Hi, next product for the web shop: a remote-control tarantula, for kids from eight up and the adults they want to scare. It scuttles over the floor with its eight legs moving, it's black and feels furry, and its eyes glow red while it's switched on. It doesn't have to truly walk, but from above it must look alive. Plan on 100,000 a year.

It has to work with the two-button handset we already stock: 27 MHz, the usual TX-2 toy code, one button for forward and one for reverse, with 6 m of range. With just those two buttons a child must be able to turn it round in a hallway a metre wide. I want at least 0.1 m/s on a hard floor, and it should still get along on short-pile carpet. Each foot should lift 12 mm or more, or nobody will notice. Supply is 3 V from ordinary shop-bought batteries, no more than 1.5 W while running, and at least an hour of driving per set.

It ships fully built in a carton that measures 340 x 260 x 80 mm inside, and weighs at most 300 g with batteries. Broken legs and "dead on arrival" are what send toys like this back to us, so think about the parcel being thrown around, falls from a table (750 mm), a child pulling or pushing a foot up or down with 15 N, and a hand pressing on its back with 20 N. Pushing it along the floor by hand mustn't wreck it, and neither must batteries put in backwards. We sell in the US and Europe, so ASTM F963, EN 71 and EN 62115 apply.

## Design

**What the carton and the child's hands set**

The carton allows 340 x 260 x 80 mm. I take 300 mm across the feet, 235 mm from spinnerets to pedipalp tips and 67 mm in height, which leaves at least 12 mm all round for packing, and 6 mm above and below. The hardest load is 15 N on the longest foot. That foot is 125 mm outside its pivot, so the root sees 15 x 0.125 = 1.9 N m.

**1. It rolls, and the legs only act**

If the legs carried it, 0.1 m/s at about 115 leg cycles a minute would need a 52 mm stride from each foot, and eight loaded joints. Hidden wheels carry the toy instead. The soles hang 1 to 2 mm off the floor, so they don't drag on a hard one.

**2. Reverse has to be the steering**

Two buttons give two commands, so a steering motor would have nothing to obey. A freewheel in one of two front wheels is the other simple way. But the rear wheels, 112 mm behind, would have to be dragged sideways in every turn.

So the front axle sits in a mount that swivels about the vertical drive shaft. The drive's own reaction swings it: straight ahead going forward, and 45 degrees over in reverse. Two 3 mm lugs in curved slots set the ends. In reverse the middle of the rear track follows a radius of 112 / tan 45° = 112 mm. The outermost foot is about 290 mm from the turning centre, so the toy backs round in a circle of about 0.6 m.

The front wheels are 20 mm across and bored 1 mm off centre, half a turn apart. The body waddles, and the wheels bear in turn, which lets the mount swing without scrubbing both treads.

**3. One small motor for wheels and legs**

A 130-size 3 V motor lies lengthwise at the waist. A worm turns the drive from lengthwise to vertical and gives 16 to 1 in one step; spur gears would need at least two more pairs and still have to turn the corner. Three spur meshes follow: 16 x 14/16 x 16/10 x 64/16 = 89.6 to 1. A mitre pair passes that on to the axle.

- Speed: 10,300 / 89.6 = 115 rpm, and 115/60 x π x 20 mm = 120 mm/s.
- Torque at the cam: 0.7 mN m x 89.6 x 0.38 efficiency = 24 mN m. I allow 6 for the legs with friction and 6 for the axle on carpet, so half is in reserve.

The worm can't be driven backwards, so a toy pushed by hand must skid. With 20 N on bare ABS wheels, friction of 0.6 and 11 mm of radius, the axle sees 20 x 0.6 x 11 = 132 mN m. The mitre teeth are estimated to bear 300, and the cam gear's teeth see only 132 / 16 = 8 N. That saves a clutch.

Acetal runs on nylon in the spur meshes and the mitre pair. The gearbox shafts are 2 mm steel, and the bores that run on them are 2.12 mm and greased.

**4. One cam lifts eight legs**

Eight cranks and rods would mean sixteen more joints. Instead, each leg has a lever that reaches in under the 64-tooth gear, whose underside carries one ramp. The ramp presses the lever's nose down and the foot rises 9 degrees; the leg's weight brings it back. The shortest leg has its foot 92 mm from the pivot, so it lifts 92 x sin 9° = 14 mm.

The ramp spans 160 degrees. Its crest then asks 0.0785 x 27.1² = 58 rad/s² of a falling leg, and a bar as long as the longest leg falls at 3g/2L = 118. The noses stay on the ramp.

**5. Legs that survive being grabbed**

- The neck, an 8 x 8 mm channel, lands on stops in the shells' rims just beyond the cam's travel. At the rim, 15 N x 117 mm / 60 mm³ gives about 30 MPa. The right third foot also stands 40 mm to the side, and that twist adds 15 x 40 x 3.5 / 170 mm⁴ = 12 MPa of shear. Together they act like 36 MPa, where ABS yields near 40.
- A raised leg may be pushed down against the cam. Its lever is therefore a 1.4 mm leaf that gives the 3.8 mm needed to reach the stop. As a plain strip it would strain 3 x 1.4 x 3.8 / (2 x 19.4²) = 2.1 %; its widening root lowers that.
- The pedipalps stick out in front, so they are soft TPE on squeezed pegs.

**6. Cells under the abdomen, rear wheels on their door**

Two AAA cells give 3 V. At 0.35 A they yield roughly 0.7 Ah, or two hours. AA cells would add about 23 g and raise the bay's roof and the receiver by some 4 mm, for time nobody asked for.

Guides stand 0.4 mm further in than the contact domes, so a reversed cell's flat end doesn't touch them while the plates lie against their walls. The door needs a screwdriver, and its screw, kept in the door by a washer, runs in a brass insert.

The rear axles sit between the door and a small housing. The floor pushes them up, which seats the door. The price is that the rear wheels come off with the door at each battery change.

**7. Radio and wiring**

The receiver board lies over the battery bay: a 27 MHz stage, a decoder and an H-bridge, with the aerial looped through the abdomen. The slide switch works only a transistor's gate, so it never carries the 1.5 A stall current; a resettable fuse does. Supply and eye plugs have the same poles and may be swapped without harm. The motor's plug is larger and fits only its own socket. The eye leads have slack to lay the shells side by side.

**How it is made**

- *Shells, legs, cover, door, wheels:* injection-moulded ABS. Shells are 1.5 mm thick and part at 21 mm above the floor. Legs are open channels with 1.8 mm walls, so they need no side cores.
- *Fur:* top shell and legs are primed, then flocked with 1 mm black nylon pile; the pedipalps are moulded black and flocked without a primer. Levers and pivots are masked.
- *Gears, axle mount and cap:* moulded in nylon or acetal. Every pressed gear except the worm stops on a collar or a blind floor, so the press needs no depth gauge for it.
- *Seven shafts:* cold-headed from steel wire, knurled where they are pressed.
- *Contacts:* stamped steel, nickel plated; the cell springs are coiled.
- *Bought:* motor and its capacitor, slide switch, plugs and sockets, insert, cells, 18 tapping screws, the door screw and its washer.

**Assembly**

1. Insert, contacts with their springs, switch cover and switch board go into the chassis; press in the short shafts.
2. Push in the main shaft with axle mount and pinion from below; press on the cam gear from above.
3. Add the axle with its wheels, then the cap.
4. Drop in worm wheel, motor, long shaft and idler; screw down the gear cover.
5. Fit the receiver and its plugs, then the pedipalps.
6. Slide each leg in raised, nose under the cam gear, and lower it into its seat.
7. Fit eye piece and eye board to the top shell, close it and drive seven screws from below.
8. Cells, then the door with the rear wheels.

For service, the seven screws release the top shell; motor and gears lie under four more.

**Check against the brief**

- Carton: met, 300 x 235 x 67 mm in 340 x 260 x 80.
- Mass: 230 g estimated against 300; to be weighed.
- Speed: 0.12 m/s calculated; to be tested, also on tired cells.
- Carpet: to be tested. The soles clear the floor by only 1 to 2 mm and the pan under the crown gear by 2.6, so both will brush the pile. If that holds it back, the feet must be drawn higher and the wheels larger.
- Foot lift: met, about 13.5 mm against 12 on the shortest leg after half a degree of lever sag.
- Turning: the 0.6 m circle fits the 1 m hallway. The swing relies on friction and should take about a second; to be tested.
- Handset and range, 6 m: the decoder must be one for the TX-2 code; to be tested.
- Eyes: they are lit while the toy is on. The eye piece is clear, so the lamp must be red; it isn't in the model yet.
- Power: 3 V x 0.35 A = 1.05 W on a hard floor. On carpet it comes near 1.5 W; to be measured. Should it go over, the gears need a larger reduction, at the cost of speed.
- Running time: about two hours estimated; to be tested.
- 15 N on a foot: to be tested. The longest leg's neck comes within about a tenth of yield, and the short distance from pivot to rim turns the load into 15 x 125 / 8 = 234 N between the shells, on rims and screws. Before release the neck needs a narrower groove, and trunnions, rims and screw threads have to be worked out for that force.
- 20 N on the back, hand pushing, falls and parcel drops: to be tested. The tray must leave raised legs free, or their bent levers will creep.
- Reversed cells: not met yet. The contacts' slots are 0.6 mm deeper than the plates, so a plate that stands off its wall could get past the guides' 0.4 mm. Before release the guides' backs must come 0.4 mm nearer to the plates, which leaves 0.6 - 0.4 = 0.2 mm of play; then to be tested, also for plates that jam on the way in. The model still lacks this change to the guides.
- Standards: screwed door, captive screw and polarity marks are in; the voltage mark for EN 62115 must still be added to the bay; the rest is to be tested.
- 100,000 a year: moulding, heading and stamping suit it; the hours for flocking and assembly have to be worked out.

One more weak spot: the eye lamp draws 12 mA, so a toy left on empties its cells in three to four days. A timer on the receiver would cure that, but the eyes are to glow whenever it's on, so the buyer has to be asked.

design.py (build123d, millimetres) builds the pieces and their assembly, and ends with product, the parts list, where each made piece names the folder of its shop programs. Its other words: bodies: what moves as one, the first standing still; joins: how the copies of a body hold; joints: a tree, each at 0 in the pose drawn; stops: copies that meet at the end of a range; couples: gears, screws, belts and cables; followers: pushed along until they touch; rolls: how it runs on the floor; springs: their two ends; cables: drawn only; order: each copy with the way it comes from, and how far; show: about six seconds of the product at work; along: threaded on before the wire is fixed; wobbles: wheels off centre; yearly: how many are made in a year; spec: the ratings, loads, sizes and flows of such a product; turn: leaves its place by turning; drives: what moves each axis. Part 1 of 2:

FILE: design.py
"""Remote-control tarantula: one motor drives a swivelling axle under the head and a cam that lifts the eight legs in turn."""

import math
from bisect import bisect
from functools import cache
from itertools import accumulate, pairwise

from build123d import *

# The origin lies on the floor under the cam shaft; the toy runs toward +x, and its left side is +y.

# Skin. Top shell and limbs are flocked; the pile's thickness is drawn into them
WALL = 1.5
SEAM = 21  # where the two shells meet
BELLY = 5  # ground clearance
SKIN_DRAFT = 1.5
DRAFT, SHUT_DRAFT = 0.6, 3.5  # ribs, bosses and pockets; faces on which the mould's halves shut
CORNER_R, PLAN_R = WALL / 2, 1  # inside corners of walls, level and upright
ROOT_R, BILGE_R = 0.4, 4  # roots of ribs and bosses, and the edge of the chassis's floor
TRUNK = {  # rows: x, half width, top, fullness; ends: depth of the rear and front dome
    "y": 0, "ends": (50, 45), "keel": -1,
    "rows": [(-141, 51, 67, 2.2), (-73, 48, 64, 2.2), (-58, 40, 56, 2.2), (-43, 31, 46, 2.2), (-31, 35, 44, 2.2), (-17, 43, 44, 2), (45, 46, 44, 1.9)]}
HEAD = {"y": 0, "ends": (26, 19), "rows": [(-20, 20, 49, 2), (14, 19, 49, 2), (41, 17, 48, 2)]}
HEAD_BLEND = 14
FANG = {"y": 7, "ends": (7, 11), "keel": 12, "rows": [(27, 8, 34, 2), (36, 8, 34, 2), (50, 8, 34, 2)]}
SPINNERET = {"y": 13, "ends": (6, 6), "keel": 16, "rows": [(-144, 6, 27, 2), (-134, 6, 27, 2), (-122, 6, 27, 2)]}

# Limbs. Each has its bearing from the cam shaft, and stations along it: distance out, offset to the side, height, thickness.
PIVOT_R, PIVOT_Z = 36, 19.1  # leg pivots
LEGS = {
    1: (50, [(52, 0, PIVOT_Z, 14), (60, 3, 30, 15), (70, 7, 33, 16), (80, 9, 26, 17), (92, 11, 15, 15), (104, 14, 9, 16), (117, 17, 7, 14), (128, 17, 7, 14)]),
    2: (79, [(53, 0, PIVOT_Z, 15), (59, 2, 35, 16), (67, 3, 45, 16), (79, 4, 43, 14), (92, 3, 44, 15), (104, 1, 30, 13), (116, -2, 16, 17), (127, -3, 10, 14), (136, -3, 7, 14)]),
    3: (108, [(53, 0, PIVOT_Z, 15), (60, 5, 37, 17), (68, 11, 50, 17), (82, 16, 49, 15), (96, 19, 46, 16), (109, 23, 43, 15), (122, 26, 28, 13), (136, 30, 12, 17), (150, 35, 7, 14), (161, 40, 7, 13)]),
    4: (132, [(54, 0, PIVOT_Z, 13), (63, 5, 25, 14), (75, 8, 34, 17), (88, 8, 40, 16), (100, 8, 40, 16), (112, 8, 30, 14), (124, 8, 14, 13), (134, 8, 8, 13), (143, 8, 7, 13)])}
STRIDE = 10  # the left third leg is sculpted in mid-stride, so many degrees further forward than the right one
PALP_BEARING = 27
PALP = [(50, 0, PIVOT_Z, 12), (56, -3, 38, 12), (65, -3, 47, 11), (75, -3, 47, 11), (84, -3, 41, 10), (90, -3, 31, 10), (95, -4, 22, 9)]
LIMB_WALL, LIMB_DRAFT = 1.8, 1.2  # a limb is a channel, open underneath
ROOT_FLAT, ROOT_SOLID = 0.76, 2.4  # its root is flat, so much of its radius from the first station, and so much thicker than its wall
LIP, LIP_R = 0.72, 3  # its rounded lips reach so much of its radius below its middle

# Fits
PLAY, END_PLAY = 0.1, 0.3  # between parts that lie side by side, and along the main shaft
LEAD = 0.3  # lead-in chamfers
SHAFT_D, RUNNING_D, PRESSED_D = 2, 2.12, 1.98  # steel shafts, and the moulded bores that run on them in grease or grip their knurls
FLOOR = BELLY + WALL

NECK_W, NECK_T, NECK_EDGE, NECK_GROOVE = 8, 8, 1, (2.6, 4.5)  # a channel from the pivot to the leg's root; its groove's width and depth
# The lever is a leaf: when a raised leg is pressed down to its stop, it bends, and springs back.
LEVER_T, LEVER_W, LEVER_TAPER, LEVER_BEND_R = 1.4, (3.6, 7.4), 23, 3  # its width at nose and root, and the radius from which it widens
LEVER_ROOT_R = 2.5  # its back runs into the neck with this radius
TRUNNION_D, TRUNNION_L = 3.6, NECK_W + 4.4
SEAT_GAP, SEAT_RIB, SEAT_R = NECK_W + 0.6, 1.4, 32.4  # two ribs carry each trunnion, from this radius out to the wall
SEAT_BACK_R = 30  # the chassis's ribs run further in, and back the trunnions against a knock on the foot
NOSE_D, NOSE_R, CAM_Z = 3.2, 14.2, 31.4  # the lever's nose bears on the underside of the cam gear
NOSE_Z = CAM_Z - NOSE_D / 2 - 0.02
CRANK = (29, 33.6)  # the lever climbs over the wheel well between these radii
# At 115 rpm the lobe's crest asks 60 rad/s2 of a leg, and the slowest falls with 105: they follow it even at the motor's no-load speed.
LIFT, LOBE_HALF, LOBE_R = 9, 80, (12, 14.9)  # degrees of lift, half the lobe's angle, its radii
LIFT_STOP, REST_GAP = 10.5, 0.15  # degrees at which the top shell stops a leg; the gap to the chassis's stop under its neck
LEG_TILT, LEG_SLIDE = 10, 11  # a leg goes in raised so many degrees, and so far in under the cam gear, before it drops into its seat
CAM_AT = LEGS[3][0]
PEG_D, PEG_L, PEG_R, PEG_GRIP = 4, 5, 37, 0.2  # the pedipalp's soft peg, squeezed into its boss
TAB_W, TAB_T = 7, 4  # the tab that carries the peg

# Gear train: 16 x 14/16 x 16/10 x 64/16 = 89.6 to 1 at the cam, and 1 to 1 from there to the wheels
MODULE, BACKLASH = 0.5, 0.07  # backlash comes off each tooth
SHORT_TEETH, LOW_TEETH, HIGH_TEETH, CAM_TEETH = 16, 14, 10, 64
HIGH_SHIFT = 0.3  # profile shift of the ten-tooth gear
WORM_D, WORM_L, WORM_OFF = 5, 9, 2.5  # pitch diameter, length, and distance from the motor's face
IDLER_X = -MODULE * (CAM_TEETH + SHORT_TEETH) / 2
LONG_X = IDLER_X - MODULE * ((SHORT_TEETH + HIGH_TEETH) / 2 + HIGH_SHIFT)
WHEEL_X = LONG_X - MODULE * (LOW_TEETH + SHORT_TEETH) / 2  # the worm wheel
SHORT_H, LOW_H, HIGH_H, CAM_H = 4, 5.4, 4, 3  # face widths
CAM_HUB, CAM_BORE, SPIGOT_D = 2.4, 5, 3.4  # how far the cam gear's hub hangs down, its blind bore's depth, and its journal in the cover
COVER_Z = 35.2  # underside of the gear cover
IDLER_Z, WHEEL_Z, LOW_Z, HIGH_Z = 30.6, 25.6, 24.4, 30.4  # lower faces
LONG_L, SHORT_L = 18, 14  # shafts
SHAFT_TOP = 37
SHAFT_FOOT = SHAFT_TOP - LONG_L
LONG_STOP = SHAFT_TOP + END_PLAY  # the floor of the cover's blind bore stops the long shaft, and keeps the upper gear's gate mark 0.5 off the cover
LONG_COLLAR_D = 3.6  # both tall gears are pressed home against this collar between them

# Motor 130, on its flats
MOTOR_D, MOTOR_FLATS, MOTOR_L, MOTOR_CAP, MOTOR_TAGS = 20.1, 15.1, 25, 5, 3
MOTOR_BOSS_D, MOTOR_BOSS_H, MOTOR_SHAFT_L, MOTOR_TAG_Y = 6.1, 1.6, 9, 6.6
MOTOR_X, MOTOR_Y, MOTOR_Z = WHEEL_X - WORM_OFF - WORM_L / 2, (MODULE * SHORT_TEETH + WORM_D) / 2, COVER_Z - MOTOR_FLATS / 2

# Gear cover
COVER_R, COVER_NECK, COVER_REAR, COVER_SKIRT, SKIRT_WALL = 19, 11.5, -62, 3.4, 1.2  # the legs' noses pass under its skirt
COVER_SCREWS = [(21, 0), (-33, 14), (-33, -14), (-56, -8)]
COVER_SEAT = 25.5  # where its cups stand on the chassis's posts

# Swivel and drive axle. The drive's own reaction swings the swivel, to 0 going forward and to 45 degrees in reverse.
# The wheels are bored off centre, half a turn apart, and bear in turn: the toy waddles, and one wheel rolls round the swivel's axis without a skid.
# In running, the mount touches nothing but the main shaft, on whose collar it carries the toy, so all of its friction (0.7 mN m) helps the swing.
# With the wheel's pull (0.07 N rolling, 0.4 N at a start) that makes 2 to 9 mN m, against 0.2 for the crowned tread's scrub; it swings in about a second.
WHEEL_D, WHEEL_W, TREAD_CROWN, ECCENTRIC = 20, 4, 0.7, 1  # bare plastic wheels, which skid when the toy is pushed by hand
AXLE_Z = WHEEL_D / 2
WELL_R, WELL_Z, WELL_BEAD = 17.8, 21.5, 0.8  # the round well in the belly, and the height of the bead round its mouth
STEER, LUG_D, LUG_R = 45, 3, 7.5  # two lugs run in curved slots of the well's roof
MOUNT_X, MOUNT_Y, MOUNT_Z, MOUNT_R, MOUNT_SCREW_X = 9.6, 8.5, 7.4, 13.8, 11  # half sizes, lower edge and roof radius
TILT_RIB, TILT_GAP = 1, 0.5  # a rib at each end of its roof lands on the well's roof before a shove or a drop bends the main shaft; width and gap
BLIND = 0.8  # the floor of a blind bore, on which its shaft stops when it is pressed in
DRIVE_WHEEL_Y, DRIVE_HUB_L, PHASE_HOLE = MOUNT_Y + 0.3, 5, (5.5, 2)  # the press's jig sets a wheel's phase by this hole (distance, diameter)
AXLE_L = 2 * (DRIVE_WHEEL_Y + DRIVE_HUB_L - BLIND)

# Final drive: a mitre pair, whose teeth bear 0.3 N m at the axle. Distances run from the point where the axes meet; the thrust goes through the small hubs.
FINAL_MODULE, FINAL_TEETH, FINAL_ANGLE, FINAL_BACKLASH = 1, 11, 25, 0.12
MITRE_FACES, MITRE_R, MITRE_HUB_D = (3.4, 6.7), 6.2, 4.6  # front and back of the teeth
PINION_HUB, CROWN_HUB = (2.7, 8), (0.4, 7)
CROWN_SEAT_D, AXLE_COLLAR_D = 2.4, 3.8  # the crown gear slips over the wheel's knurl, onto a thicker seat and against a collar
CROWN_BORE = CROWN_SEAT_D - SHAFT_D + PRESSED_D
MOUNT_ROOF, MOUNT_BOSS_D = AXLE_Z + PINION_HUB[1] + 0.15, 4.6
COLLAR_D, COLLAR_Z = 4.4, (25.4, 26.2)  # the main shaft's thrust collar, between the mount's long boss and the chassis
TURRET_D, TURRET_TOP = 5.8, CAM_Z - CAM_HUB - END_PLAY  # the room for both in the well's roof
MAIN_FOOT = AXLE_Z + PINION_HUB[0] + BLIND
MAIN_L = CAM_Z - CAM_HUB + CAM_BORE - MAIN_FOOT
PAN_PLAY, PAN_WALL = 0.3, 0.9  # the cap's pan shuts the crown gear in from below

# Battery bay for two AAA cells (IEC R03), its door and the rear wheels
CELL_D, CELL_L, CELL_Y, CELL_Z = 10.3, 44.3, 5.5, 12.2
BAY_FRONT, BAY_Y, BAY_Z = -51.5, 11.2, 17.7
CONTACT_T, CONTACT_W, CONTACT_FOOT = 0.4, 9.2, 6.7
BARB, BARB_AT = 0.15, (8, 9.5)  # a barb on each edge bites into the slot, between these heights
DOME_D, DOME_H = 1.2, 1  # an embossed dome meets the cell's pip, or seats the spring; its top and height
# A coil at each minus end presses with 3.9 N, on the shortest cell (43.3) with 2.5 N, and takes no set when it is pushed solid.
SPRING_WIRE, SPRING_D, SPRING_COILS, SPRING_FREE, SPRING_L = 0.4, 4, 4, 7.3, 4.5  # it fits on the cell's flat pole (IEC R03: 4.3 at least)
TAG_W, TAG_L, TAG_HOLE = 3, 5.5, 1.5
BAY_REAR = BAY_FRONT - CELL_L - 2 * CONTACT_T - DOME_H - SPRING_L
GUIDE, GUIDE_GAP = 1.8, 7  # the guides hold the contacts, and keep a reversed cell's flat end off the dome
MARK_L, MARK_W, MARK_DEPTH, MARK_IN = 4, 1, 0.3, 9  # plus and minus in the bay's roof (ASTM F963), so far from its ends
SCOOP_X, SCOOP_Y = (-91, -79), 15.2  # room for a fingernail beside each cell
DOOR_X, DOOR_Y, DOOR_LEDGE = (-119.7, BAY_FRONT + 1.2), 17, 1.2
HOOK_Y, HOOK_W, HOOK_L = 7, 5, 1.6  # two hooks hold the door's rear edge
DOOR_SCREW_X, DOOR_CUP_D, DOOR_CUP_Z = -46, 8.4, 9
WASHER_D, WASHER_T, INSERT_D, INSERT_L = 5, 0.5, 3.5, 4  # retaining washer and M2.5 heat-set insert
INSERT_KNURL_D, INSERT_RELIEF = INSERT_D + 0.4, 2.7  # it stops on the shoulder of the relief for the screw's tip
INSERT_Z = DOOR_CUP_Z + WASHER_T
REAR_X, REAR_BEARINGS, BEARING_W, HOUSING_Z = -112, (8, 15.5), 2, 12.3
REAR_AXLE_L, REAR_HEAD_D, REAR_HEAD_T, REAR_HUB_L = 16, 3.6, 0.8, 6
REAR_AXLE_Y = REAR_BEARINGS[0] - BEARING_W / 2 - 0.2

# Screws and bosses
SHELL_SCREW, SMALL_SCREW = (2.6, 8), (2.3, 6)  # tapping screws, diameter and length
SHELL_SCREWS = [(33.5, 0, 28), *((x, hand * y, z) for x, y, z in ((-1.7, 28, 22), (-47, 24, 25), (-108, 33, 39)) for hand in (1, -1))]  # z: where the bosses meet
CLAMPED = 1.3  # under a small screw's head, which leaves two diameters of thread
SPIGOT = 1.2  # each boss of the top shell enters its tower so far

# Boards, switch and eyes
BOARD_T = 1.2
RECEIVER, RECEIVER_SIZE = (-85, 0, 24), (28, 44)
RECEIVER_PEGS, PEG_HOLE = [(-10.5, 9), (10.5, -9)], 1.7  # it is screwed at its middle
RECEIVER_RIBS = [((-14, -10), (19.7, 20.9)), ((11.8, 13), (12, 19.6))]  # a rib under each corner takes the push on the plugs
# Two-pole plugs, JST PH and XH: pitch, pin and its hole; the socket's length, width and height, its wall, its middle off the pins; the height with the plug in
PH = {"pitch": 2, "pin": 0.5, "hole": 0.75, "size": (5.9, 4.5, 6), "wall": 0.5, "off": 0.55, "mated": 8}
XH = {"pitch": 2.5, "pin": 0.64, "hole": 1, "size": (7.4, 5.75, 7), "wall": 0.8, "off": 0.53, "mated": 9.8}
# Supply and eyes have the same poles, and may change places; the motor's plug mates with its own socket only.
SOCKETS = {"supply": (-7, -17.5, PH), "motor": (8, 18, XH), "eyes": (8, -17.5, PH)}
AERIAL_PADS = [(-12, 17.5), (-12, -17.5)]  # the aerial's root, and a dead pad that holds its far end
COIL_PINS, COIL_D, COIL_H = [(-4.5, 18), (-1, 18)], 5, 9  # the slug-tuned coil, set from above before the top shell goes on
CAPACITOR_D, CAPACITOR_T, CAPACITOR_UP = 5, 2.4, 7  # the disc across the motor's tags, and its height over the shaft
SWITCH, SWITCH_BOARD_SIZE, SWITCH_SCREW_X = (-71, -26.5, 11.3), (27, 12), 10
SWITCH_BODY, SWITCH_LEVER, SWITCH_TRAVEL, SWITCH_PITCH = (8.5, 3.7, 3.5), (2, 1.5, 3), 2, 2.5
SWITCH_PADS = [(x, -4.2) for x in (-6, -2, 2, 6)]  # plus and minus from the cells, minus and plus to the receiver
KNOB, KNOB_FLANGE, KNOB_PLAY = (5, 4.2, 3), (10, 6.4, 1), 0.6  # its slot is so much larger than its path
EYES_X, EYE_D, EYE_PITCH, EYE_TOP = 24, 1.8, 3.2, 48.6
EYE_CUP_D, EYE_CUP_Z = 9, 44
EYE_BOARD, EYE_BOARD_X, EYE_BOARD_W = (14.5, 0, 39), (-7.5, 14.8), 13  # its origin is its screw
EYE_PEG, EYE_PADS = (-5, 0), [(-5, 4), (-5, -4)]


# ---------------------------------------------------------------- sculpted forms

def tan(degrees):
    return math.tan(math.radians(degrees))


def polar(r, degrees):
    return r * math.cos(math.radians(degrees)), r * math.sin(math.radians(degrees))


def arch(x, y, half, mid, high, fullness, slope):
    """Half of an oval across X, from one end of its widest line to the other; it leans in by slope, for draft."""
    lean = min(slope * abs(high), 0.6 * half)
    turns = [k * math.pi / 200 for k in range(201)]
    rise = [abs(math.sin(t)) ** (2 / fullness) if 0 < k < 200 else 0 for k, t in enumerate(turns)]
    fine = [Vector(x, y + (half - lean * r) * math.copysign(abs(math.cos(t)) ** (2 / fullness), math.cos(t)), mid + high * r) for t, r in zip(turns, rise)]
    run = [0, *accumulate((b - a).length for a, b in pairwise(fine))]
    spots = [(bisect(run, s := run[-1] * k / 12) - 1, s) for k in range(1, 12)]
    points = [fine[0], *(fine[i] + (fine[i + 1] - fine[i]) * ((s - run[i]) / (run[i + 1] - run[i])) for i, s in spots), fine[-1]]
    ways = [Vector(0, -lean, way * high).normalized() * (run[-1] / 12) for way in (1, -1)]
    return Edge.make_spline(points, ways, parameters=list(range(13)), scale=False)


def eased(rows, count):
    """Rows at even steps, on curves that pass through the given ones and never overshoot them."""
    steps = [math.dist(a, b) for a, b in pairwise(rows)]
    rates = [[(v - u) / h for u, v in zip(a, b)] for (a, b), h in zip(pairwise(rows), steps)]
    slopes = [rates[0], *([2 * p * q / (p + q) if p * q > 0 else 0 for p, q in zip(a, b)] for a, b in pairwise(rates)), rates[-1]]
    run, out = [0, *accumulate(steps)], []
    for i in range(count):
        k = min(bisect(run, s := run[-1] * i / (count - 1)), len(steps)) - 1
        t, h = (s - run[k]) / steps[k], steps[k]
        out.append(tuple((1 + 2 * t) * (1 - t) ** 2 * a + t * (1 - t) ** 2 * h * p + t * t * (3 - 2 * t) * b + t * t * (t - 1) * h * q
                         for a, b, p, q in zip(rows[k], rows[k + 1], slopes[k], slopes[k + 1])))
    return out


def neighbours(rows):
    return [(rows[max(k - 1, 0)], rows[min(k + 1, len(rows) - 1)]) for k in range(len(rows))]


def leans(rows, draft):
    """The draft of each row (x, half width, ...): more where the outline runs in toward an end."""
    return [tan(draft) * min(math.hypot(1, (b[1] - a[1]) / (b[0] - a[0])), 4) for a, b in neighbours(rows)]


def lobe(form, side, inset, past, hand=1):
    """The upper (side 1) or lower (-1) half of one part of the body, inset from the skin; it reaches past the seam."""
    mid = SEAM - side * past
    rows = [(x, half, top - mid, n) if side > 0 else (x, half, mid - form["keel"], 2.4) for x, half, top, n in form["rows"]]
    rows = [(r[0], *(r[i] - inset * math.hypot(1, (b[i] - a[i]) / (b[0] - a[0])) for i in (1, 2)), r[3]) for r, (a, b) in zip(rows, neighbours(rows))]
    sizes = (0.12, 0.2, 0.3, 0.4, 0.5, 0.6, 0.7, 0.8, 0.87, 0.93, 0.97, 0.99, 1)
    rear, front = ([(x + way * (depth - (depth - inset) * math.sqrt(1 - f * f)), half * f, high * f, n) for f in sizes]
                   for way, depth, (x, half, high, n) in zip((1, -1), form["ends"], (rows[0], rows[-1])))
    rows = eased(rear + rows[1:-1] + front[::-1], 48 if form is TRUNK else 20)
    y = hand * form["y"]
    return Solid.make_loft([Wire([arch(x, y, half, mid, side * high, n, lean), Edge.make_line((x, y - half, mid), (x, y + half, mid))])
                            for (x, half, high, n), lean in zip(rows, leans(rows, SKIN_DRAFT))])


def beyond(z, side):
    """All that lies above (side 1) or below (-1) a height."""
    return Solid.make_box(400, 400, 100, Plane((-250, -200, z if side > 0 else z - 100)))


@cache
def trunk(side, inset=0):
    """Abdomen, carapace, head, fangs and spinnerets as one solid above or below the seam; with an inset, the room inside."""
    past = 0.5 + inset / 2
    with BuildPart() as whole:
        add(lobe(TRUNK, side, inset, past))
        if side > 0:
            add(lobe(HEAD, side, inset, 2 * past))
            fillet(whole.edges().filter_by(lambda edge: edge.bounding_box().min.Z > SEAM), HEAD_BLEND + inset)
        else:
            add(beyond(BELLY + inset, -1), mode=Mode.SUBTRACT)
            if inset:
                fillet(whole.faces().filter_by(Plane.XY).sort_by(Axis.Z)[0].edges(), BILGE_R)
        for k, (form, hand) in enumerate(((FANG, 1), (FANG, -1), (SPINNERET, 1), (SPINNERET, -1)), 1):
            add(lobe(form, side, inset, past + 0.1 * k, hand))
        add(beyond(SEAM - side * inset / 4, -side), mode=Mode.SUBTRACT)
    return whole.part.solid()


def limb_rows(stations, inset=0):
    """Upright sections (x, half width, y, middle, top, bottom) of a limb that is round about its stations."""
    balls = [(x, y, z, d / 2) for x, y, z, d in eased(stations, 240)]
    cores = [(max(x, balls[0][0] + ROOT_SOLID) if inset else x, y, z, r - inset) for x, y, z, r in balls]
    first, last = min(x - (0.985 if inset else ROOT_FLAT) * r for x, y, z, r in cores), max(x + 0.985 * r for x, y, z, r in cores)
    rows = []
    for k in range(161):
        at = first + (last - first) * (1 - math.cos(math.pi * k / 160)) / 2
        outer, inner = ([(math.sqrt(r ** 2 - (at - x) ** 2), y, z, r) for x, y, z, r in row if abs(at - x) < r] for row in (balls, cores))
        y, mid = (sum(cut[i] * cut[0] ** 6 for cut in outer) / sum(cut[0] ** 6 for cut in outer) for i in (1, 2))
        top = max(z + w for w, _, z, _ in inner)
        half = max(w for w, *_ in inner)
        rows.append((at, half, y, min(mid, top - half), top, min(z - LIP * math.sqrt(w * r) for w, _, z, r in outer)))
    return eased(rows, 56)


def lip_line(mid, bottom):
    """Height of a limb's widest line, below which its lips are rounded."""
    return bottom + min(0.6 * (mid - bottom), LIP_R)


def limb_section(x, half, y, mid, top, lean, foot, lip=0):
    """An arch on two drafted sides that run down to foot; it is closed by rounded lips, or by a line."""
    flare = half + lean * (mid - foot)
    sides = [Edge.make_line((x, y + hand * half, mid), (x, y + hand * flare, foot)) for hand in (-1, 1)]
    under = arch(x, y, flare, foot, -lip, 3.5, lean) if lip else Edge.make_line((x, y - flare, foot), (x, y + flare, foot))
    return Wire([arch(x, y, half, mid, top - mid, 2.1, lean), sides[0], under, sides[1]])


def limb_skin(stations):
    rows = limb_rows(stations)
    return Solid.make_loft([limb_section(x, half, y, mid, top, lean, lip_line(mid, bottom), lip_line(mid, bottom) - bottom)
                            for (x, half, y, mid, top, bottom), lean in zip(rows, leans(rows, LIMB_DRAFT))])


def limb_channel(stations):
    """The hollow of a limb, open downward."""
    rows = limb_rows(stations, LIMB_WALL)
    return Solid.make_loft([limb_section(x, half, y, mid, top, lean, bottom - 5) for (x, half, y, mid, top, bottom), lean in zip(rows, leans(rows, LIMB_DRAFT))])


def leg_stations(number, hand):
    stations = LEGS[number][1]
    sweep = tan(STRIDE) * (number == 3 and hand > 0)
    return [(x, hand * (y - sweep * (x - stations[0][0])), z, d) for x, y, z, d in stations]


def palp_stations(hand):
    return [(x, hand * y, z, d) for x, y, z, d in PALP]


# ---------------------------------------------------------------- plain moulded features

ON, UNDER = (Align.CENTER, Align.CENTER, Align.MIN), (Align.CENTER, Align.CENTER, Align.MAX)


def upright(z, toward):
    """A sketch plane at height z that faces another height."""
    return Plane.XY.offset(z) if toward > z else Plane((0, 0, z), x_dir=(1, 0, 0), z_dir=(0, 0, -1))


def pad(xs, ys, root, tip, corner=0, draft=DRAFT):
    """A drafted block from height root to height tip, where it has its sizes."""
    grow = abs(tip - root) * tan(draft)
    size = [abs(b - a) + 2 * grow for a, b in (xs, ys)]
    with BuildPart() as block:
        with BuildSketch(upright(root, tip)):
            with Locations((sum(xs) / 2, sum(ys) / 2 * (1 if tip > root else -1))):
                RectangleRounded(*size, corner + grow) if corner else Rectangle(*size)
        extrude(amount=abs(tip - root), taper=draft)
    return block.part


def blunt(shape, side, radius):
    """A block or post with the rim of its upper (side 1) or lower (-1) end rounded."""
    with BuildPart() as rounded:
        add(shape)
        fillet(rounded.edges().group_by(Axis.Z)[-1 if side > 0 else 0], radius)
    return rounded.part


def rooted(base, features, radius, mode=Mode.SUBTRACT):
    """Takes ribs or bosses out of a room, or adds them to a body, and rounds their roots; where they only run out past the seam, they stay square."""
    with BuildPart() as rest:
        add(base)
        add(features, mode=mode)
        fillet(rest.edges(Select.NEW).filter_by(lambda edge: max(abs((edge @ t).Z - SEAM) for t in (0, 0.5, 1)) > WALL / 3), radius)
    return rest.part


def about(middle, width):
    return middle - width / 2, middle + width / 2


def turned(outline, x=0, y=0):
    """A solid of revolution about an upright axis, from points (radius, height)."""
    with BuildPart() as solid:
        with BuildSketch(Plane.XZ.shift_origin((0, 0, 0))):
            Polygon(*outline, align=None)
        revolve(axis=Axis.Z)
    return solid.part.moved(Location((x, y, 0), (0, 0, 37)))


def post(x, y, d, root, tip, draft=DRAFT):
    """A drafted round post from height root to height tip, where it has its diameter."""
    return turned([(0, root), (d / 2 + abs(tip - root) * tan(draft), root), (d / 2, tip), (0, tip)], x, y)


def bore(x, y, d, mouth, floor, draft=0):
    """The pin that forms a hole of diameter d, with a lead-in at its mouth."""
    way, r = math.copysign(1, floor - mouth), d / 2
    return turned([(0, mouth), (r + LEAD, mouth), (r, mouth + way * LEAD), (r - abs(floor - mouth) * tan(draft), floor), (0, floor)], x, y)


def pilot(x, y, screw, mouth, floor):
    return bore(x, y, 0.84 * screw[0], mouth, floor, 0.5)


def notch(x, z, d, to, ys):
    """A U-shaped seat across Y for a pin of diameter d at (x, z), open toward height to, with a lead-in."""
    way = math.copysign(1, to - z)
    lead = min(LEAD, abs(to - z) / 2)
    with BuildPart() as seat:
        with BuildSketch(Plane.XZ.offset(-min(ys))):
            with BuildLine():
                ThreePointArc((x - d / 2, z), (x, z - way * d / 2), (x + d / 2, z))
                Polyline((x + d / 2, z), (x + d / 2, to - way * lead), (x + d / 2 + lead, to), (x - d / 2 - lead, to), (x - d / 2, to - way * lead), (x - d / 2, z))
            make_face()
        extrude(amount=-abs(ys[1] - ys[0]))
    return seat.part


def toward(bearing, shapes):
    return [Rot(0, 0, bearing) * shape for shape in shapes]


def fused(shapes):
    return shapes[0].fuse(*shapes[1:])


LEG_PLACES = [(number, hand, hand * bearing) for hand in (1, -1) for number, (bearing, _) in LEGS.items()]
PALP_PLACES = (PALP_BEARING, -PALP_BEARING)
NECK_Z, TAB_Z = about(PIVOT_Z, NECK_T), about(PIVOT_Z, TAB_T)
RIM_R = (39.5, 52)  # the slots in the shells' rims reach from and to these radii


def radial_rib(bearing, inner, y, root, side):
    """A rib from the radius inner out to the wall of the upper (side 1) or lower (-1) shell; it runs past the seam, where it is cut level."""
    return Rot(0, 0, bearing) * pad((inner, RIM_R[1]), about(y, SEAT_RIB), root, SEAM - side, ROOT_R, draft=0.5)


def seat_ribs(inner, root, side):
    return [radial_rib(bearing, inner, hand * (SEAT_GAP + SEAT_RIB) / 2, root, side) for *_, bearing in LEG_PLACES for hand in (1, -1)]


# ---------------------------------------------------------------- shells

EYES = [(EYES_X + i * EYE_PITCH / 2, j * EYE_PITCH / 2) for i in (-1, 1) for j in (-1, 1)]
EYE_BOARD_TOP = EYE_BOARD[2] + BOARD_T


@cache
def top_shell_room():
    """All inside and below the top shell, less what hangs there: ribs that close the legs' seats and hold the pedipalps down, screw bosses, the eyes' seat."""
    ex, ey, _ = EYE_BOARD
    ribs = [*seat_ribs(SEAT_R, 46, 1), *(radial_rib(bearing, PEG_R - 2, 0, 46, 1) for bearing in PALP_PLACES)]
    bosses = [*(post(x, y, 2 * SHELL_SCREW[0], z + 22, z) for x, y, z in SHELL_SCREWS),
              post(ex, ey, 2 * SMALL_SCREW[0], 52, EYE_BOARD_TOP), post(ex + EYE_PEG[0], ey, 2.8, 52, EYE_BOARD_TOP),
              post(EYES_X, 0, EYE_CUP_D, 52, EYE_CUP_Z) - post(EYES_X, 0, EYE_CUP_D - 2.2, EYE_CUP_Z - 1, 53)]
    with BuildPart() as room:
        add(rooted(trunk(1, WALL), ribs + bosses, ROOT_R))
        add(beyond(SEAM, -1))
        add(post(ex + EYE_PEG[0], ey, PEG_HOLE - 0.2, EYE_BOARD_TOP + 1, EYE_BOARD[2]), mode=Mode.SUBTRACT)
    return room.part


def roof_height(x, y):
    """Height of the top shell's inner face."""
    return max(point.Z for point, _ in trunk(1, WALL).find_intersection_points(Axis((x, y, 0), (0, 0, 1))))


def neck_stop(bearing):
    """Height of the slot's roof in the top shell's rim, on which a leg's neck lands when the leg is forced up."""
    way = Vector(*polar(1, bearing), 0)
    edges = [Axis((*polar(hand * NECK_W / 2, bearing + 90), NECK_Z[1] + 2), way) for hand in (1, -1)]
    rim = max(point.dot(way) for edge in edges for point, _ in trunk(1).find_intersection_points(edge))
    return round(NECK_Z[1] + (rim - PIVOT_R) * tan(LIFT_STOP), 1)


@cache
def top_shell_holes():
    """Pilot holes, the slots in which the legs' necks rise, and those over the pedipalps' tabs."""
    ex, ey, _ = EYE_BOARD
    return [*(pilot(x, y, SHELL_SCREW, z, roof_height(x, y) - 0.8) for x, y, z in SHELL_SCREWS),
            pilot(ex, ey, SMALL_SCREW, EYE_BOARD_TOP, roof_height(ex, ey) - 0.4),
            *(slot for *_, bearing in LEG_PLACES for slot in toward(bearing, [pad(RIM_R, about(0, SEAT_GAP + 0.2), SEAM - 1, neck_stop(bearing), draft=3)])),
            *(slot for bearing in PALP_PLACES for slot in toward(bearing, [pad((PEG_R - PEG_D, RIM_R[1]), about(0, TAB_W + 2 * PLAY), SEAM - 1, TAB_Z[1], draft=3)]))]


def eye_holes():
    return [post(x, y, EYE_D + 0.25, EYE_CUP_Z + 1, EYE_TOP + 1.5) for x, y in EYES]


def make_top_shell():
    with BuildPart() as shell:
        add(trunk(1))
        add(top_shell_room(), mode=Mode.SUBTRACT)
        add([*top_shell_holes(), *eye_holes()], mode=Mode.SUBTRACT)
    return shell.part


BAY_TOP = BAY_Z + WALL
TUNNEL_X = (DOOR_X[0] + DOOR_LEDGE, BAY_REAR - WALL)  # the rear axles' housing lies here, behind the cells
REAR_WELL_X, REAR_WELL_Y, REAR_WELL_Z = about(REAR_X + 0.7, WHEEL_D + 3.4), (DOOR_Y - 0.6, REAR_AXLE_Y + REAR_AXLE_L + 1), WHEEL_D + 1.2
POSTS = [(IDLER_X, IDLER_Z, PRESSED_D, SHAFT_TOP - SHORT_L), (LONG_X, LOW_Z, RUNNING_D, SHAFT_FOOT - 0.3), (WHEEL_X, WHEEL_Z, PRESSED_D, SHAFT_FOOT)]


def grown(span, by):
    return min(span) - by, max(span) + by


def housed(block, wall=0):
    """A pocket from the belly with its roof's corners rounded, or the housing that lies a wall outside it."""
    return blunt(block, 1, CORNER_R + wall)


def bay_form(xs, root, wall=0):
    """The battery bay with its two scoops; with a wall, their housing and that of the axle tunnel."""
    block = lambda xs, y: pad(xs, grown((-y, y), wall), root, BAY_Z + wall, PLAN_R + wall)
    wings = [block(grown(SCOOP_X, wall), SCOOP_Y), *([block(grown(TUNNEL_X, wall - PLAY), DOOR_Y + 2)] if wall else [])]
    return housed(rooted(block(xs, BAY_Y), wings, PLAN_R + WALL - wall, Mode.ADD), wall)


def rear_wells(root, wall=0):
    return [housed(pad(grown(REAR_WELL_X, wall), [hand * y for y in grown(REAR_WELL_Y, wall)], root, REAR_WELL_Z + wall, PLAN_R + wall), wall) for hand in (1, -1)]


@cache
def chassis_room():
    """All inside and above the chassis, less what stands there: wells, bay, leg seats, towers, gear posts, motor cradle and board posts."""
    root, (sx, sy, sz), (rx, ry, rz) = FLOOR - 1, SWITCH, RECEIVER
    motor_bottom, motor_rear = MOTOR_Z - MOTOR_FLATS / 2, MOTOR_X - MOTOR_L
    nose_tower, *towers = (post(x, y, 2 * SHELL_SCREW[0] + 2.4, root, z + SPIGOT) for x, y, z in SHELL_SCREWS)
    # leg seats, whose ribs run into the screw tower between the second and third leg of each side
    tied, towers = [towers[0], mirror(towers[0], Plane.XZ)], towers[2:]
    hollow = rooted(trunk(-1, WALL), fused([*seat_ribs(SEAT_BACK_R, root, -1), *tied]), ROOT_R) + (beyond(SEAM, 1) - tied)
    # wheel well, with the turret of the main shaft's bearing on its roof; rear wheel wells; battery bay and axle tunnel, on the door's ledge
    well = rooted(housed(post(0, 0, 2 * (WELL_R + WALL), root, WELL_Z + WALL), WALL), blunt(post(0, 0, TURRET_D + 2 * WALL, WELL_Z, TURRET_TOP), 1, WALL), CORNER_R, Mode.ADD)
    hollow = rooted(hollow, [well, *rear_wells(root, WALL)], CORNER_R) - pad(grown(DOOR_X, WALL), grown((-DOOR_Y, DOOR_Y), WALL), root, FLOOR + WALL, 3)
    hollow = rooted(hollow, bay_form((REAR_X, BAY_FRONT + WALL), root, WALL), CORNER_R)
    # screw towers, the pedipalps' bosses, posts of the gears, the cover and the boards, and the motor's front wall
    hollow = rooted(hollow, [*towers, *(post(*polar(PEG_R, bearing), PEG_D + 2.6, root, TAB_Z[0]) for bearing in PALP_PLACES),
                             *(post(x, 0, 3.9, root, z - PLAY, 0.5) for x, z, *_ in POSTS),
                             *(post(x, y, 2 * SMALL_SCREW[0], BAY_Z if x < BAY_FRONT else root, COVER_SEAT) for x, y in COVER_SCREWS),
                             post(rx, ry, 2 * SMALL_SCREW[0], BAY_Z, rz), *(post(sx + way * SWITCH_SCREW_X, sy, 2 * SMALL_SCREW[0], root, sz) for way in (1, -1)),
                             pad((MOTOR_X + 0.15, MOTOR_X + 1.3), about(MOTOR_Y, 15), root, MOTOR_Z + 2.5, draft=0.5)], ROOT_R)
    with BuildPart() as room:
        add(hollow)
        # the rib that ties the gear posts, and the door screw's boss
        add([nose_tower, pad((MOTOR_X + 0.7, -WELL_R - 0.5), about(0, 1), root, SHAFT_FOOT, draft=0.5),
             post(DOOR_SCREW_X, 0, DOOR_CUP_D + 3.2, root, INSERT_Z + WALL), post(DOOR_SCREW_X, 0, 2 * INSERT_KNURL_D, INSERT_Z, INSERT_Z + INSERT_L + 1.5)], mode=Mode.SUBTRACT)
        # motor cradle: a brace against the worm's thrust, rear stop, two saddles with their cheeks
        add([pad((MOTOR_X + 0.7, COVER_SCREWS[1][0]), about(MOTOR_Y + 6.5, 1), root, COVER_SEAT - 1, draft=0.5),
             pad((motor_rear - 1.3, motor_rear - PLAY), about(MOTOR_Y - 2, 13), BAY_Z, MOTOR_Z - MOTOR_BOSS_D / 2 - LEAD),
             *(pad(about(x, 1.2), about(MOTOR_Y - 1, 12), BAY_Z, motor_bottom + 0.5 * (x < motor_rear + MOTOR_CAP)) for x in (MOTOR_X - 19, MOTOR_X - 23)),
             pad(about(MOTOR_X - 13, 3), (MOTOR_Y + MOTOR_D / 2 + 0.15, MOTOR_Y + MOTOR_D / 2 + 1.4), root, MOTOR_Z + 2, draft=0.5),
             pad(about(MOTOR_X - 19.5, 2.4), (MOTOR_Y - MOTOR_D / 2 - 1.4, MOTOR_Y - MOTOR_D / 2 - 0.15), BAY_Z, MOTOR_Z + 2, draft=0.5)], mode=Mode.SUBTRACT)
        # corner ribs and pegs of the receiver
        add([*(pad([rx + x for x in xs], [ry + hand * y for y in ys], root, rz, draft=0.5) for xs, ys in RECEIVER_RIBS for hand in (1, -1)),
             *(post(rx + x, ry + y, 3, BAY_Z, rz) for x, y in RECEIVER_PEGS),
             *(post(rx + x, ry + y, PEG_HOLE - 0.2, rz - 1, rz + BOARD_T + 0.3) for x, y in RECEIVER_PEGS)], mode=Mode.SUBTRACT)
    return room.part


def steering_slot():
    with BuildPart() as slot:
        with BuildSketch(Plane.XY.offset(WELL_Z - 1)):
            with BuildLine(mode=Mode.PRIVATE) as way:
                CenterArc((0, 0), LUG_R, 0.9, STEER - 1.8)
            SlotArc(way.wire(), LUG_D + 0.25)
        extrude(amount=WALL + 1.5)
    return slot.part


def bay_pocket():
    """The room for the cells, less the guides that hold the contacts at both ends; the roof bears their polarity."""
    inner, outer = about(CELL_Y, CONTACT_W + PLAY)
    with BuildPart() as bay:
        divider = pad((BAY_REAR + 6, BAY_FRONT - 6), about(0, 1.1), BAY_Z + 1, BAY_Z - 2.6)
        add(rooted(bay_form((BAY_REAR + GUIDE, BAY_FRONT - GUIDE), BELLY), divider, ROOT_R))
        for hand in (1, -1):
            add(pad((BAY_REAR + 0.5, BAY_FRONT - 0.5), about(hand * CELL_Y, GUIDE_GAP), BELLY, BAY_Z))
            add(pad((BAY_REAR, BAY_REAR + 1), (hand * inner, hand * outer), BELLY, BAY_Z, draft=0.5))
            add(pad((BAY_REAR, BAY_REAR + 0.9), about(hand * CELL_Y, TAG_W + 0.6), BAY_Z - 0.5, BAY_TOP + 0.5, draft=0))
            minus, plus = (BAY_REAR + MARK_IN, BAY_FRONT - MARK_IN)[::hand]
            for x, length, width in ((minus, MARK_L, MARK_W), (plus, MARK_L, MARK_W), (plus, MARK_W, MARK_L)):
                add(pad(about(x, length), about(hand * CELL_Y, width), BAY_Z - 0.5, BAY_Z + MARK_DEPTH, draft=0))
        add(pad((BAY_FRONT - 1, BAY_FRONT), (-outer, outer), BELLY, BAY_Z, draft=0.5))
    return bay.part


def well_bead():
    """The raised ring round the wheel well's mouth."""
    low, outer = BELLY - WELL_BEAD, WELL_R + WALL
    return turned([(0, FLOOR - 1), (outer + WELL_BEAD, FLOOR - 1), (outer + WELL_BEAD, BELLY), (outer, low), (0, low)])


@cache
def chassis_pockets():
    """What opens to the belly."""
    under, (sx, sy, _) = BELLY - 1, SWITCH
    return [housed(post(0, 0, 2 * WELL_R, under, WELL_Z)), blunt(post(0, 0, TURRET_D, WELL_Z - 1, COLLAR_Z[1]), 1, ROOT_R), bore(0, 0, RUNNING_D, COLLAR_Z[1], TURRET_TOP),
            *(Rot(0, 0, turn) * steering_slot() for turn in (0, 180)),
            *(post(x, y, 2 * SHELL_SCREW[0], under, z - WALL) for x, y, z in SHELL_SCREWS),
            *(post(x, y, SHELL_SCREW[0] + 0.25, z - WALL - 1, z - WALL / 2, 0) for x, y, z in SHELL_SCREWS),
            pad(grown(DOOR_X, 0.2), grown((-DOOR_Y, DOOR_Y), 0.2), under, FLOOR, 2.2), post(DOOR_SCREW_X, 0, DOOR_CUP_D + 0.4, under, INSERT_Z),
            pad((DOOR_X[1] - 1, DOOR_SCREW_X), about(0, DOOR_CUP_D - 1), under, FLOOR), bay_pocket(),
            bore(DOOR_SCREW_X, 0, INSERT_D, INSERT_Z, INSERT_Z + INSERT_L), post(DOOR_SCREW_X, 0, INSERT_RELIEF, INSERT_Z + 1, INSERT_Z + INSERT_L + 2, 0),
            housed(pad(TUNNEL_X, (-DOOR_Y - 2, DOOR_Y + 2), under, BAY_Z, PLAN_R)), *rear_wells(under),
            pad(about(sx, KNOB[0] + SWITCH_TRAVEL + KNOB_PLAY), about(sy, KNOB[1] + KNOB_PLAY), under, FLOOR + 0.5, draft=0)]


@cache
def chassis_holes():
    """What is cored from above: seats, slots, bores and pilot holes."""
    (sx, sy, sz), (rx, ry, rz) = SWITCH, RECEIVER
    seat = [notch(PIVOT_R, PIVOT_Z + PLAY / 2, TRUNNION_D + 0.2, SEAM, about(0, TRUNNION_L)), pad(RIM_R, about(0, SEAT_GAP + 0.2), SEAM + 1, NECK_Z[0] - REST_GAP, draft=3)]
    palp = [bore(PEG_R, 0, PEG_D - PEG_GRIP, TAB_Z[0], TAB_Z[0] - PEG_L - 1, 0.5), pad((RIM_R[0] + 1.5, RIM_R[1]), about(0, TAB_W + 2 * PLAY), SEAM + 1, TAB_Z[0], draft=SHUT_DRAFT)]
    return [*(hole for *_, bearing in LEG_PLACES for hole in toward(bearing, seat)), *(hole for bearing in PALP_PLACES for hole in toward(bearing, palp)),
            *(post(x, y, 2 * SHELL_SCREW[0] + 0.2, z + SPIGOT + 0.5, z, 4) for x, y, z in SHELL_SCREWS),
            *(post(x, y, SHELL_SCREW[0] + 0.25, z + 0.5, z - WALL / 2, 0) for x, y, z in SHELL_SCREWS),
            *(bore(x, 0, d, z - PLAY, floor) for x, z, d, floor in POSTS),
            *(pilot(x, y, SMALL_SCREW, COVER_SEAT, BAY_TOP if x < BAY_FRONT else FLOOR + 4) for x, y in COVER_SCREWS),
            pilot(rx, ry, SMALL_SCREW, rz, BAY_TOP - 0.6), *(pilot(sx + way * SWITCH_SCREW_X, sy, SMALL_SCREW, sz, FLOOR - 0.3) for way in (1, -1)),
            Pos(0, MOTOR_Y) * Rot(0, 0, -90) * notch(0, MOTOR_Z, MOTOR_BOSS_D + PLAY, MOTOR_Z + 2.5, (MOTOR_X - 0.5, MOTOR_X + 2)),
            *(pad((DOOR_X[0] - HOOK_L - 0.8, TUNNEL_X[0] + 0.4), about(hand * HOOK_Y, HOOK_W + 0.5), BAY_TOP + 1, FLOOR, draft=SHUT_DRAFT) for hand in (1, -1))]


def make_chassis():
    with BuildPart() as chassis:
        add([trunk(-1), well_bead(), beyond(SEAM, 1)])
        add(chassis_room(), mode=Mode.SUBTRACT)
        add(chassis_pockets(), mode=Mode.SUBTRACT)
        add(chassis_holes(), mode=Mode.SUBTRACT)
    return chassis.part


# ---------------------------------------------------------------- legs and pedipalps

def lever_line():
    """The middle line of a leg's lever, from its nose to the pivot."""
    high = NOSE_Z - LEVER_T / 2
    return [(NOSE_R - LEVER_W[0] / 2, high), (CRANK[0], high), (CRANK[1], PIVOT_Z), (PIVOT_R, PIVOT_Z)]


NECK_SLOPE = [(RIM_R[0] + 4, NECK_Z[1] + 1), (CRANK[1] + 0.6, PIVOT_Z + 2)]  # the neck's back falls toward the lever


def on_neck(x):
    (x0, z0), (x1, z1) = NECK_SLOPE
    return x, z0 + (z1 - z0) * (x - x0) / (x1 - x0)


def leg_lever():
    """The leaf that reaches in under the cam gear, with the round nose that follows the cam, and the heel by which it blends into the neck."""
    tip, root = (width / 2 for width in LEVER_W)
    with BuildPart() as lever:
        with BuildSketch(Plane.XZ) as profile:
            with BuildLine():
                FilletPolyline((0, lever_line()[0][1]), *lever_line()[1:3], radius=LEVER_BEND_R)
                offset(amount=LEVER_T / 2)
            make_face()
            Polygon(*lever_line()[2:], on_neck(PIVOT_R), on_neck(CRANK[1] - LEVER_T / 2), align=None)
            fillet(profile.vertices().sort_by_distance(on_neck(CRANK[1]))[0], LEVER_ROOT_R)
        extrude(amount=root, both=True)
        with BuildSketch():
            with BuildLine():
                side = [(NOSE_R, tip), (LEVER_TAPER, tip), (CRANK[1], root), (PIVOT_R, root)]
                Polyline(*side, *((x, -y) for x, y in side[::-1]))
                ThreePointArc((NOSE_R, -tip), (NOSE_R - tip, 0), (NOSE_R, tip))
            make_face()
        extrude(amount=CAM_Z, mode=Mode.INTERSECT)
        with Locations((NOSE_R, 0, NOSE_Z)):
            Sphere(NOSE_D / 2, arc_size1=0, align=None)
    return lever.part


def leg_root(stations):
    """Lever, trunnions, and the deep neck that carries the leg through the shells' rims."""
    (low, high), half, end = NECK_Z, NECK_W / 2, stations[0][0]
    lean, nose = NECK_T / 2 * tan(LIMB_DRAFT), CRANK[1] - 0.5
    with BuildPart() as root:
        with BuildSketch(Plane.YZ.offset(nose)) as section:
            Polygon((half, PIVOT_Z), (half - lean, high), (lean - half, high), (-half, PIVOT_Z), (lean - half, low), (half - lean, low), align=None)
            fillet(section.vertices().filter_by(lambda corner: abs(corner.Y - PIVOT_Z) > 1), NECK_EDGE)
        extrude(amount=end - nose)
        with BuildSketch(Plane.XZ):
            Polygon((nose + 0.1, PIVOT_Z + 0.6), (nose + 1.2, low - 1), (end + 1, low - 1), (end + 1, high + 1), *NECK_SLOPE, align=None)
        extrude(amount=NECK_W, both=True, mode=Mode.INTERSECT)
        with BuildSketch(Plane.XZ):
            with Locations((PIVOT_R, PIVOT_Z)):
                Circle(TRUNNION_D / 2 - 0.02)
        extrude(amount=TRUNNION_L / 2, both=True)
        chamfer(root.edges().filter_by(GeomType.CIRCLE).filter_by(lambda edge: abs(edge.center().Y) > half + 1), LEAD)
        add(leg_lever())
    return root.part


def neck_groove(stations):
    """It cores the neck out from below, and runs on into the leg's channel."""
    width, depth = NECK_GROOVE
    return pad((PIVOT_R + 0.5, stations[0][0] + 1), about(0, width), NECK_Z[0] - 3, NECK_Z[0] + depth, 1, LIMB_DRAFT)


def make_leg(number, hand):
    stations = leg_stations(number, hand)
    with BuildPart() as leg:
        add(limb_skin(stations))
        add(leg_root(stations))
        add(limb_channel(stations), mode=Mode.SUBTRACT)
        add(neck_groove(stations), mode=Mode.SUBTRACT)
    return leg.part


def palp_tab():
    """The tab that keys a pedipalp in the chassis's rim, with the peg that is pressed into its boss."""
    with BuildPart() as tab:
        with Locations((PEG_R - PEG_D, 0, PIVOT_Z)):
            Box(PALP[0][0] - PEG_R + PEG_D, TAB_W, TAB_T, align=(Align.MIN, Align.CENTER, Align.CENTER))
        add(post(PEG_R, 0, PEG_D - 2 * PEG_L * tan(0.5), TAB_Z[0], TAB_Z[0] - PEG_L, 0.5))
        chamfer(tab.edges().group_by(Axis.Z)[0], LEAD)
    return tab.part


def make_pedipalp(hand):
    with BuildPart() as palp:
        add(limb_skin(palp_stations(hand)))
        add(palp_tab())
        add(limb_channel(palp_stations(hand)), mode=Mode.SUBTRACT)
    return palp.part


# ---------------------------------------------------------------- gears and cam

def toothed(teeth, root, base, tip, half):
    """A ring of teeth, the first along +x; half(r): half a tooth's angle at that radius. Under the base circle the flanks are radial."""
    start = max(base, root)
    flank = (start, 0.6 * start + 0.4 * tip, tip)
    with BuildSketch() as outline:
        with BuildLine():
            for k in range(teeth):
                at = 360 * k / teeth
                for way in (-1, 1):
                    ThreePointArc(*(polar(r, at + way * half(r)) for r in flank))
                    if start > root:
                        Line(polar(root, at + way * half(start)), polar(start, at + way * half(start)))
                Line(polar(tip, at - half(tip)), polar(tip, at + half(tip)))
                Line(polar(root, at + half(start)), polar(root, at + 360 / teeth - half(start)))
        make_face()
    return outline.sketch


def gear_outline(teeth, shift=0):
    """Involute teeth of 20 degrees; shifted ones are topped, so that they keep a land."""
    pitch = MODULE * teeth / 2
    base, thickness = pitch * math.cos(math.radians(20)), MODULE * (math.pi / 2 + 2 * shift * tan(20)) - BACKLASH
    involute = lambda r: tan(a := math.degrees(math.acos(min(base / r, 1)))) - math.radians(a)
    half = lambda r: math.degrees(thickness / (2 * pitch) + involute(pitch) - involute(r))
    return toothed(teeth, pitch - MODULE * (1.25 - shift), base, pitch + MODULE * (1 + shift / 2), half)

def mitre_teeth():
    """Spherical involutes about the apex, between the front and back faces and inside the rim."""
    (front, back), pitch, cone = MITRE_FACES, FINAL_MODULE * FINAL_TEETH / 2, math.radians(45)
    base = math.asin(math.sin(cone) * math.cos(math.radians(FINAL_ANGLE)))
    root, tip = (cone + math.atan(depth * FINAL_MODULE * math.sin(cone) / pitch) for depth in (-1.25, 1))
    involute = lambda a: math.acos(min(math.cos(a) / math.cos(base), 1)) / math.sin(base) - math.acos(min(math.tan(base) / math.tan(a), 1))
    half = lambda r: math.degrees((math.pi * FINAL_MODULE / 2 - FINAL_BACKLASH) / (2 * pitch) + involute(cone) - involute(math.atan(r)))
    sections = [Pos(0, 0, z) * toothed(FINAL_TEETH, *(z * math.tan(a) for a in (root, base, tip)), lambda r: half(r / z)).face().outer_wire() for z in (front, back)]
    with BuildPart() as teeth:
        add(Solid.make_loft(sections, ruled=True))
        add(post(0, 0, 2 * MITRE_R - 0.2, back + 0.5, front - 1, 1), mode=Mode.INTERSECT)
    return teeth.part


def through_bore(d, low, high, x=0, y=0):
    r = d / 2
    return turned([(0, low), (r + LEAD / 2, low), (r, low + LEAD), (r, high - LEAD), (r + LEAD / 2, high), (0, high)], x, y)


def spur_gear(teeth, width, hole, shift=0):
    with BuildPart() as gear:
        extrude(gear_outline(teeth, shift), width)
        add(through_bore(hole, 0, width), mode=Mode.SUBTRACT)
    return gear.part


def make_short_gear():
    return spur_gear(SHORT_TEETH, SHORT_H, RUNNING_D)


def make_lower_tall_gear():
    return spur_gear(LOW_TEETH, LOW_H, PRESSED_D)


def make_upper_tall_gear():
    return spur_gear(HIGH_TEETH, HIGH_H, PRESSED_D, HIGH_SHIFT)


def mitre_gear(hub, hole):
    """Built about its apex, with its back toward +z."""
    with BuildPart() as gear:
        add(mitre_teeth())
        add([post(0, 0, MITRE_HUB_D, face + way * 0.5, end) for face, way, end in zip(MITRE_FACES, (1, -1), hub)])
        add(hole, mode=Mode.SUBTRACT)
    return gear.part


def make_drive_pinion():
    return mitre_gear(PINION_HUB, bore(0, 0, PRESSED_D, PINION_HUB[1], PINION_HUB[0] + BLIND))


def make_crown_gear():
    return mitre_gear(CROWN_HUB, through_bore(CROWN_BORE, *CROWN_HUB))


def lift(from_lobe):
    """Degrees by which a leg is raised when the lobe stands so many degrees from its lever."""
    off = abs((from_lobe + 180) % 360 - 180)
    return LIFT * (1 + math.cos(math.pi * off / LOBE_HALF)) / 2 if off < LOBE_HALF else 0


def nose_place(from_lobe):
    """Radius of a lever's nose, and how far the lobe has pressed it down."""
    arm = Vector(NOSE_R - PIVOT_R, 0, NOSE_Z - PIVOT_Z).rotate(Axis.Y, -lift(from_lobe))
    return PIVOT_R + arm.X, NOSE_Z - PIVOT_Z - arm.Z


def cam_lobe():
    """The ramp under the cam gear, laid off from the path of the noses; its ends run out inside the web."""
    sections, steps = [], 32
    for k in range(steps + 1):
        at = LOBE_HALF * (2 * k / steps - 1)
        r, drop = nose_place(at)
        slope = math.atan((nose_place(at + 0.5)[1] - nose_place(at - 0.5)[1]) / (r * math.radians(1)))
        at += math.degrees(NOSE_D / 2 * math.sin(slope) / r)
        face = -drop - NOSE_D / 2 * (1 - math.cos(slope)) + 0.08 * (k in (0, steps))
        lean = (0.6 - face) * tan(1.5)
        corners = [(LOBE_R[0] + lean, face), (LOBE_R[1] - lean, face), (LOBE_R[1], 0.6), (LOBE_R[0], 0.6)]
        sections.append(Wire.make_polygon([(*polar(radius, at), z) for radius, z in corners]))
    return Solid.make_loft(sections)


def make_cam_gear():
    hub_top = COVER_Z - END_PLAY - CAM_Z
    with BuildPart() as gear:
        extrude(gear_outline(CAM_TEETH), CAM_H)
        add(post(0, 0, MODULE * (CAM_TEETH - 2.5) - 3, CAM_H + 1, WALL, 2), mode=Mode.SUBTRACT)
        add([post(0, 0, 5, 1, hub_top), post(0, 0, 5, 1, -CAM_HUB), post(0, 0, SPIGOT_D, hub_top, SHAFT_TOP + 0.5 - CAM_Z, 0)])
        chamfer(gear.edges().group_by(Axis.Z)[-1], LEAD)
        add(cam_lobe())
        add(bore(0, 0, PRESSED_D, -CAM_HUB, CAM_BORE - CAM_HUB), mode=Mode.SUBTRACT)
    return gear.part


def make_worm():
    """One start, right hand; the groove's middle faces +x halfway along."""
    lead, tip, root = math.pi * MODULE, WORM_D / 2 + MODULE, WORM_D / 2 - 1.25 * MODULE
    half = lambda r: lead / 4 + BACKLASH + (r - WORM_D / 2) * tan(20)
    with BuildSketch(Plane.XZ) as groove:
        Polygon((root, -half(root)), (tip + 0.1, -half(tip + 0.1)), (tip + 0.1, half(tip + 0.1)), (root, half(root)), align=None)
    turn = Solid.sweep(groove.sketch.face(), Edge.make_helix(lead, lead, WORM_D / 2), is_frenet=True)
    with BuildPart() as worm:
        Cylinder(tip, WORM_L, rotation=(0, 0, 90), align=(Align.CENTER, Align.CENTER, Align.MIN))
        for k in range(-4, 4):
            add(Pos(0, 0, WORM_L / 2 + k * lead) * turn, mode=Mode.SUBTRACT)
        add(through_bore(PRESSED_D, 0, WORM_L), mode=Mode.SUBTRACT)
    return worm.part


def shaft_outline(length, head=0, swell=()):
    """(radius, height) of a shaft with both ends chamfered, or with a head under z = 0; swell: the points of what stands out along it."""
    r, edge = SHAFT_D / 2, REAR_HEAD_D / 2
    foot = [(0, -head), (edge - 0.2, -head), (edge, 0.2 - head), (edge, -0.2), (edge - 0.2, 0), (r, 0)] if head else [(0, 0), (r - 0.2, 0), (r, LEAD)]
    return [*foot, *swell, (r, length - LEAD), (r - 0.2, length), (0, length)]


def collar(d, low, high, next_d=SHAFT_D):
    """The outline of an upset collar, with its corners broken."""
    r, edge = d / 2, 0.15
    return [(SHAFT_D / 2, low), (r - edge, low), (r, low + edge), (r, high - edge), (r - edge, high), (next_d / 2, high)]


LONG_SWELL = collar(LONG_COLLAR_D, LOW_Z + LOW_H - SHAFT_FOOT, HIGH_Z - SHAFT_FOOT)
MAIN_SWELL = collar(COLLAR_D, *(z - MAIN_FOOT for z in COLLAR_Z))
CROWN_SEAT = (AXLE_L / 2 + CROWN_HUB[0], AXLE_L / 2 + CROWN_HUB[1] - 0.6)
AXLE_SWELL = [*collar(AXLE_COLLAR_D, AXLE_L / 2 - CROWN_HUB[0], CROWN_SEAT[0], CROWN_SEAT_D), (CROWN_SEAT_D / 2, CROWN_SEAT[1]), (SHAFT_D / 2, CROWN_SEAT[1] + 0.4)]


def make_shaft(length, head=0, swell=()):
    with BuildPart() as shaft:
        with BuildSketch(Plane.XZ):
            Polygon(*shaft_outline(length, head, swell), align=None)
        revolve(axis=Axis.Z)
    return shaft.part


def cover_form(inset, root, tip, open_end=0):
    """The gear cover's outline, drafted: round over the cam gear, a neck over the train, a box over the motor."""
    neck = pad((MOTOR_X - SKIRT_WALL + inset, 0), (inset - COVER_NECK, COVER_NECK - inset), root, tip, PLAN_R + SKIRT_WALL - inset, 1)
    ends = [post(0, 0, 2 * (COVER_R - inset), root, tip, 1), pad((COVER_REAR - open_end, MOTOR_X + 2.8 - inset), about(MOTOR_Y, MOTOR_D + 5.6 - 2 * inset), root, tip, 2.4 - inset, 1)]
    return rooted(neck, ends, PLAN_R + inset, Mode.ADD)


COVER_CUP_D = 2 * SMALL_SCREW[0] + 0.2


def make_gear_cover():
    rim, top = COVER_Z - COVER_SKIRT, COVER_Z + WALL
    bearings = [(0, SPIGOT_D + 0.15), (IDLER_X, RUNNING_D)]
    boss_foot = WHEEL_Z + SHORT_H + END_PLAY  # over the worm wheel
    with BuildPart() as cover:
        add(cover_form(0, top, rim))
        add(rooted(housed(cover_form(SKIRT_WALL, rim - 1, COVER_Z, 4)), post(WHEEL_X, 0, 4, COVER_Z + 1, boss_foot), ROOT_R), mode=Mode.SUBTRACT)
        add([post(x, y, COVER_CUP_D + 2.4, top, COVER_SEAT) for x, y in COVER_SCREWS])
        add([*(post(x, 0, d + 2.3, COVER_Z + 1, SHAFT_TOP + 0.5) for x, d in bearings), post(LONG_X, 0, RUNNING_D + 2.3, COVER_Z + 1, LONG_STOP + BLIND)])
        add(post(WHEEL_X, 0, 4, COVER_Z + 1, boss_foot))
        add([post(x, y, COVER_CUP_D, top + 1, COVER_SEAT + CLAMPED) for x, y in COVER_SCREWS], mode=Mode.SUBTRACT)
        with Locations(*((x, y, COVER_SEAT) for x, y in COVER_SCREWS)):
            Hole(SMALL_SCREW[0] / 2 + PLAY)
        add([*(bore(x, 0, d, COVER_Z, top + 1) for x, d in bearings), bore(LONG_X, 0, RUNNING_D, COVER_Z, LONG_STOP), bore(WHEEL_X, 0, RUNNING_D, boss_foot, top + 1)], mode=Mode.SUBTRACT)
    return cover.part


# ---------------------------------------------------------------- swivel and wheels

MOUNT_SCREWS = [(MOUNT_SCREW_X, 0), (-MOUNT_SCREW_X, 0)]
AXLE_SEAT_D = SHAFT_D + 0.2
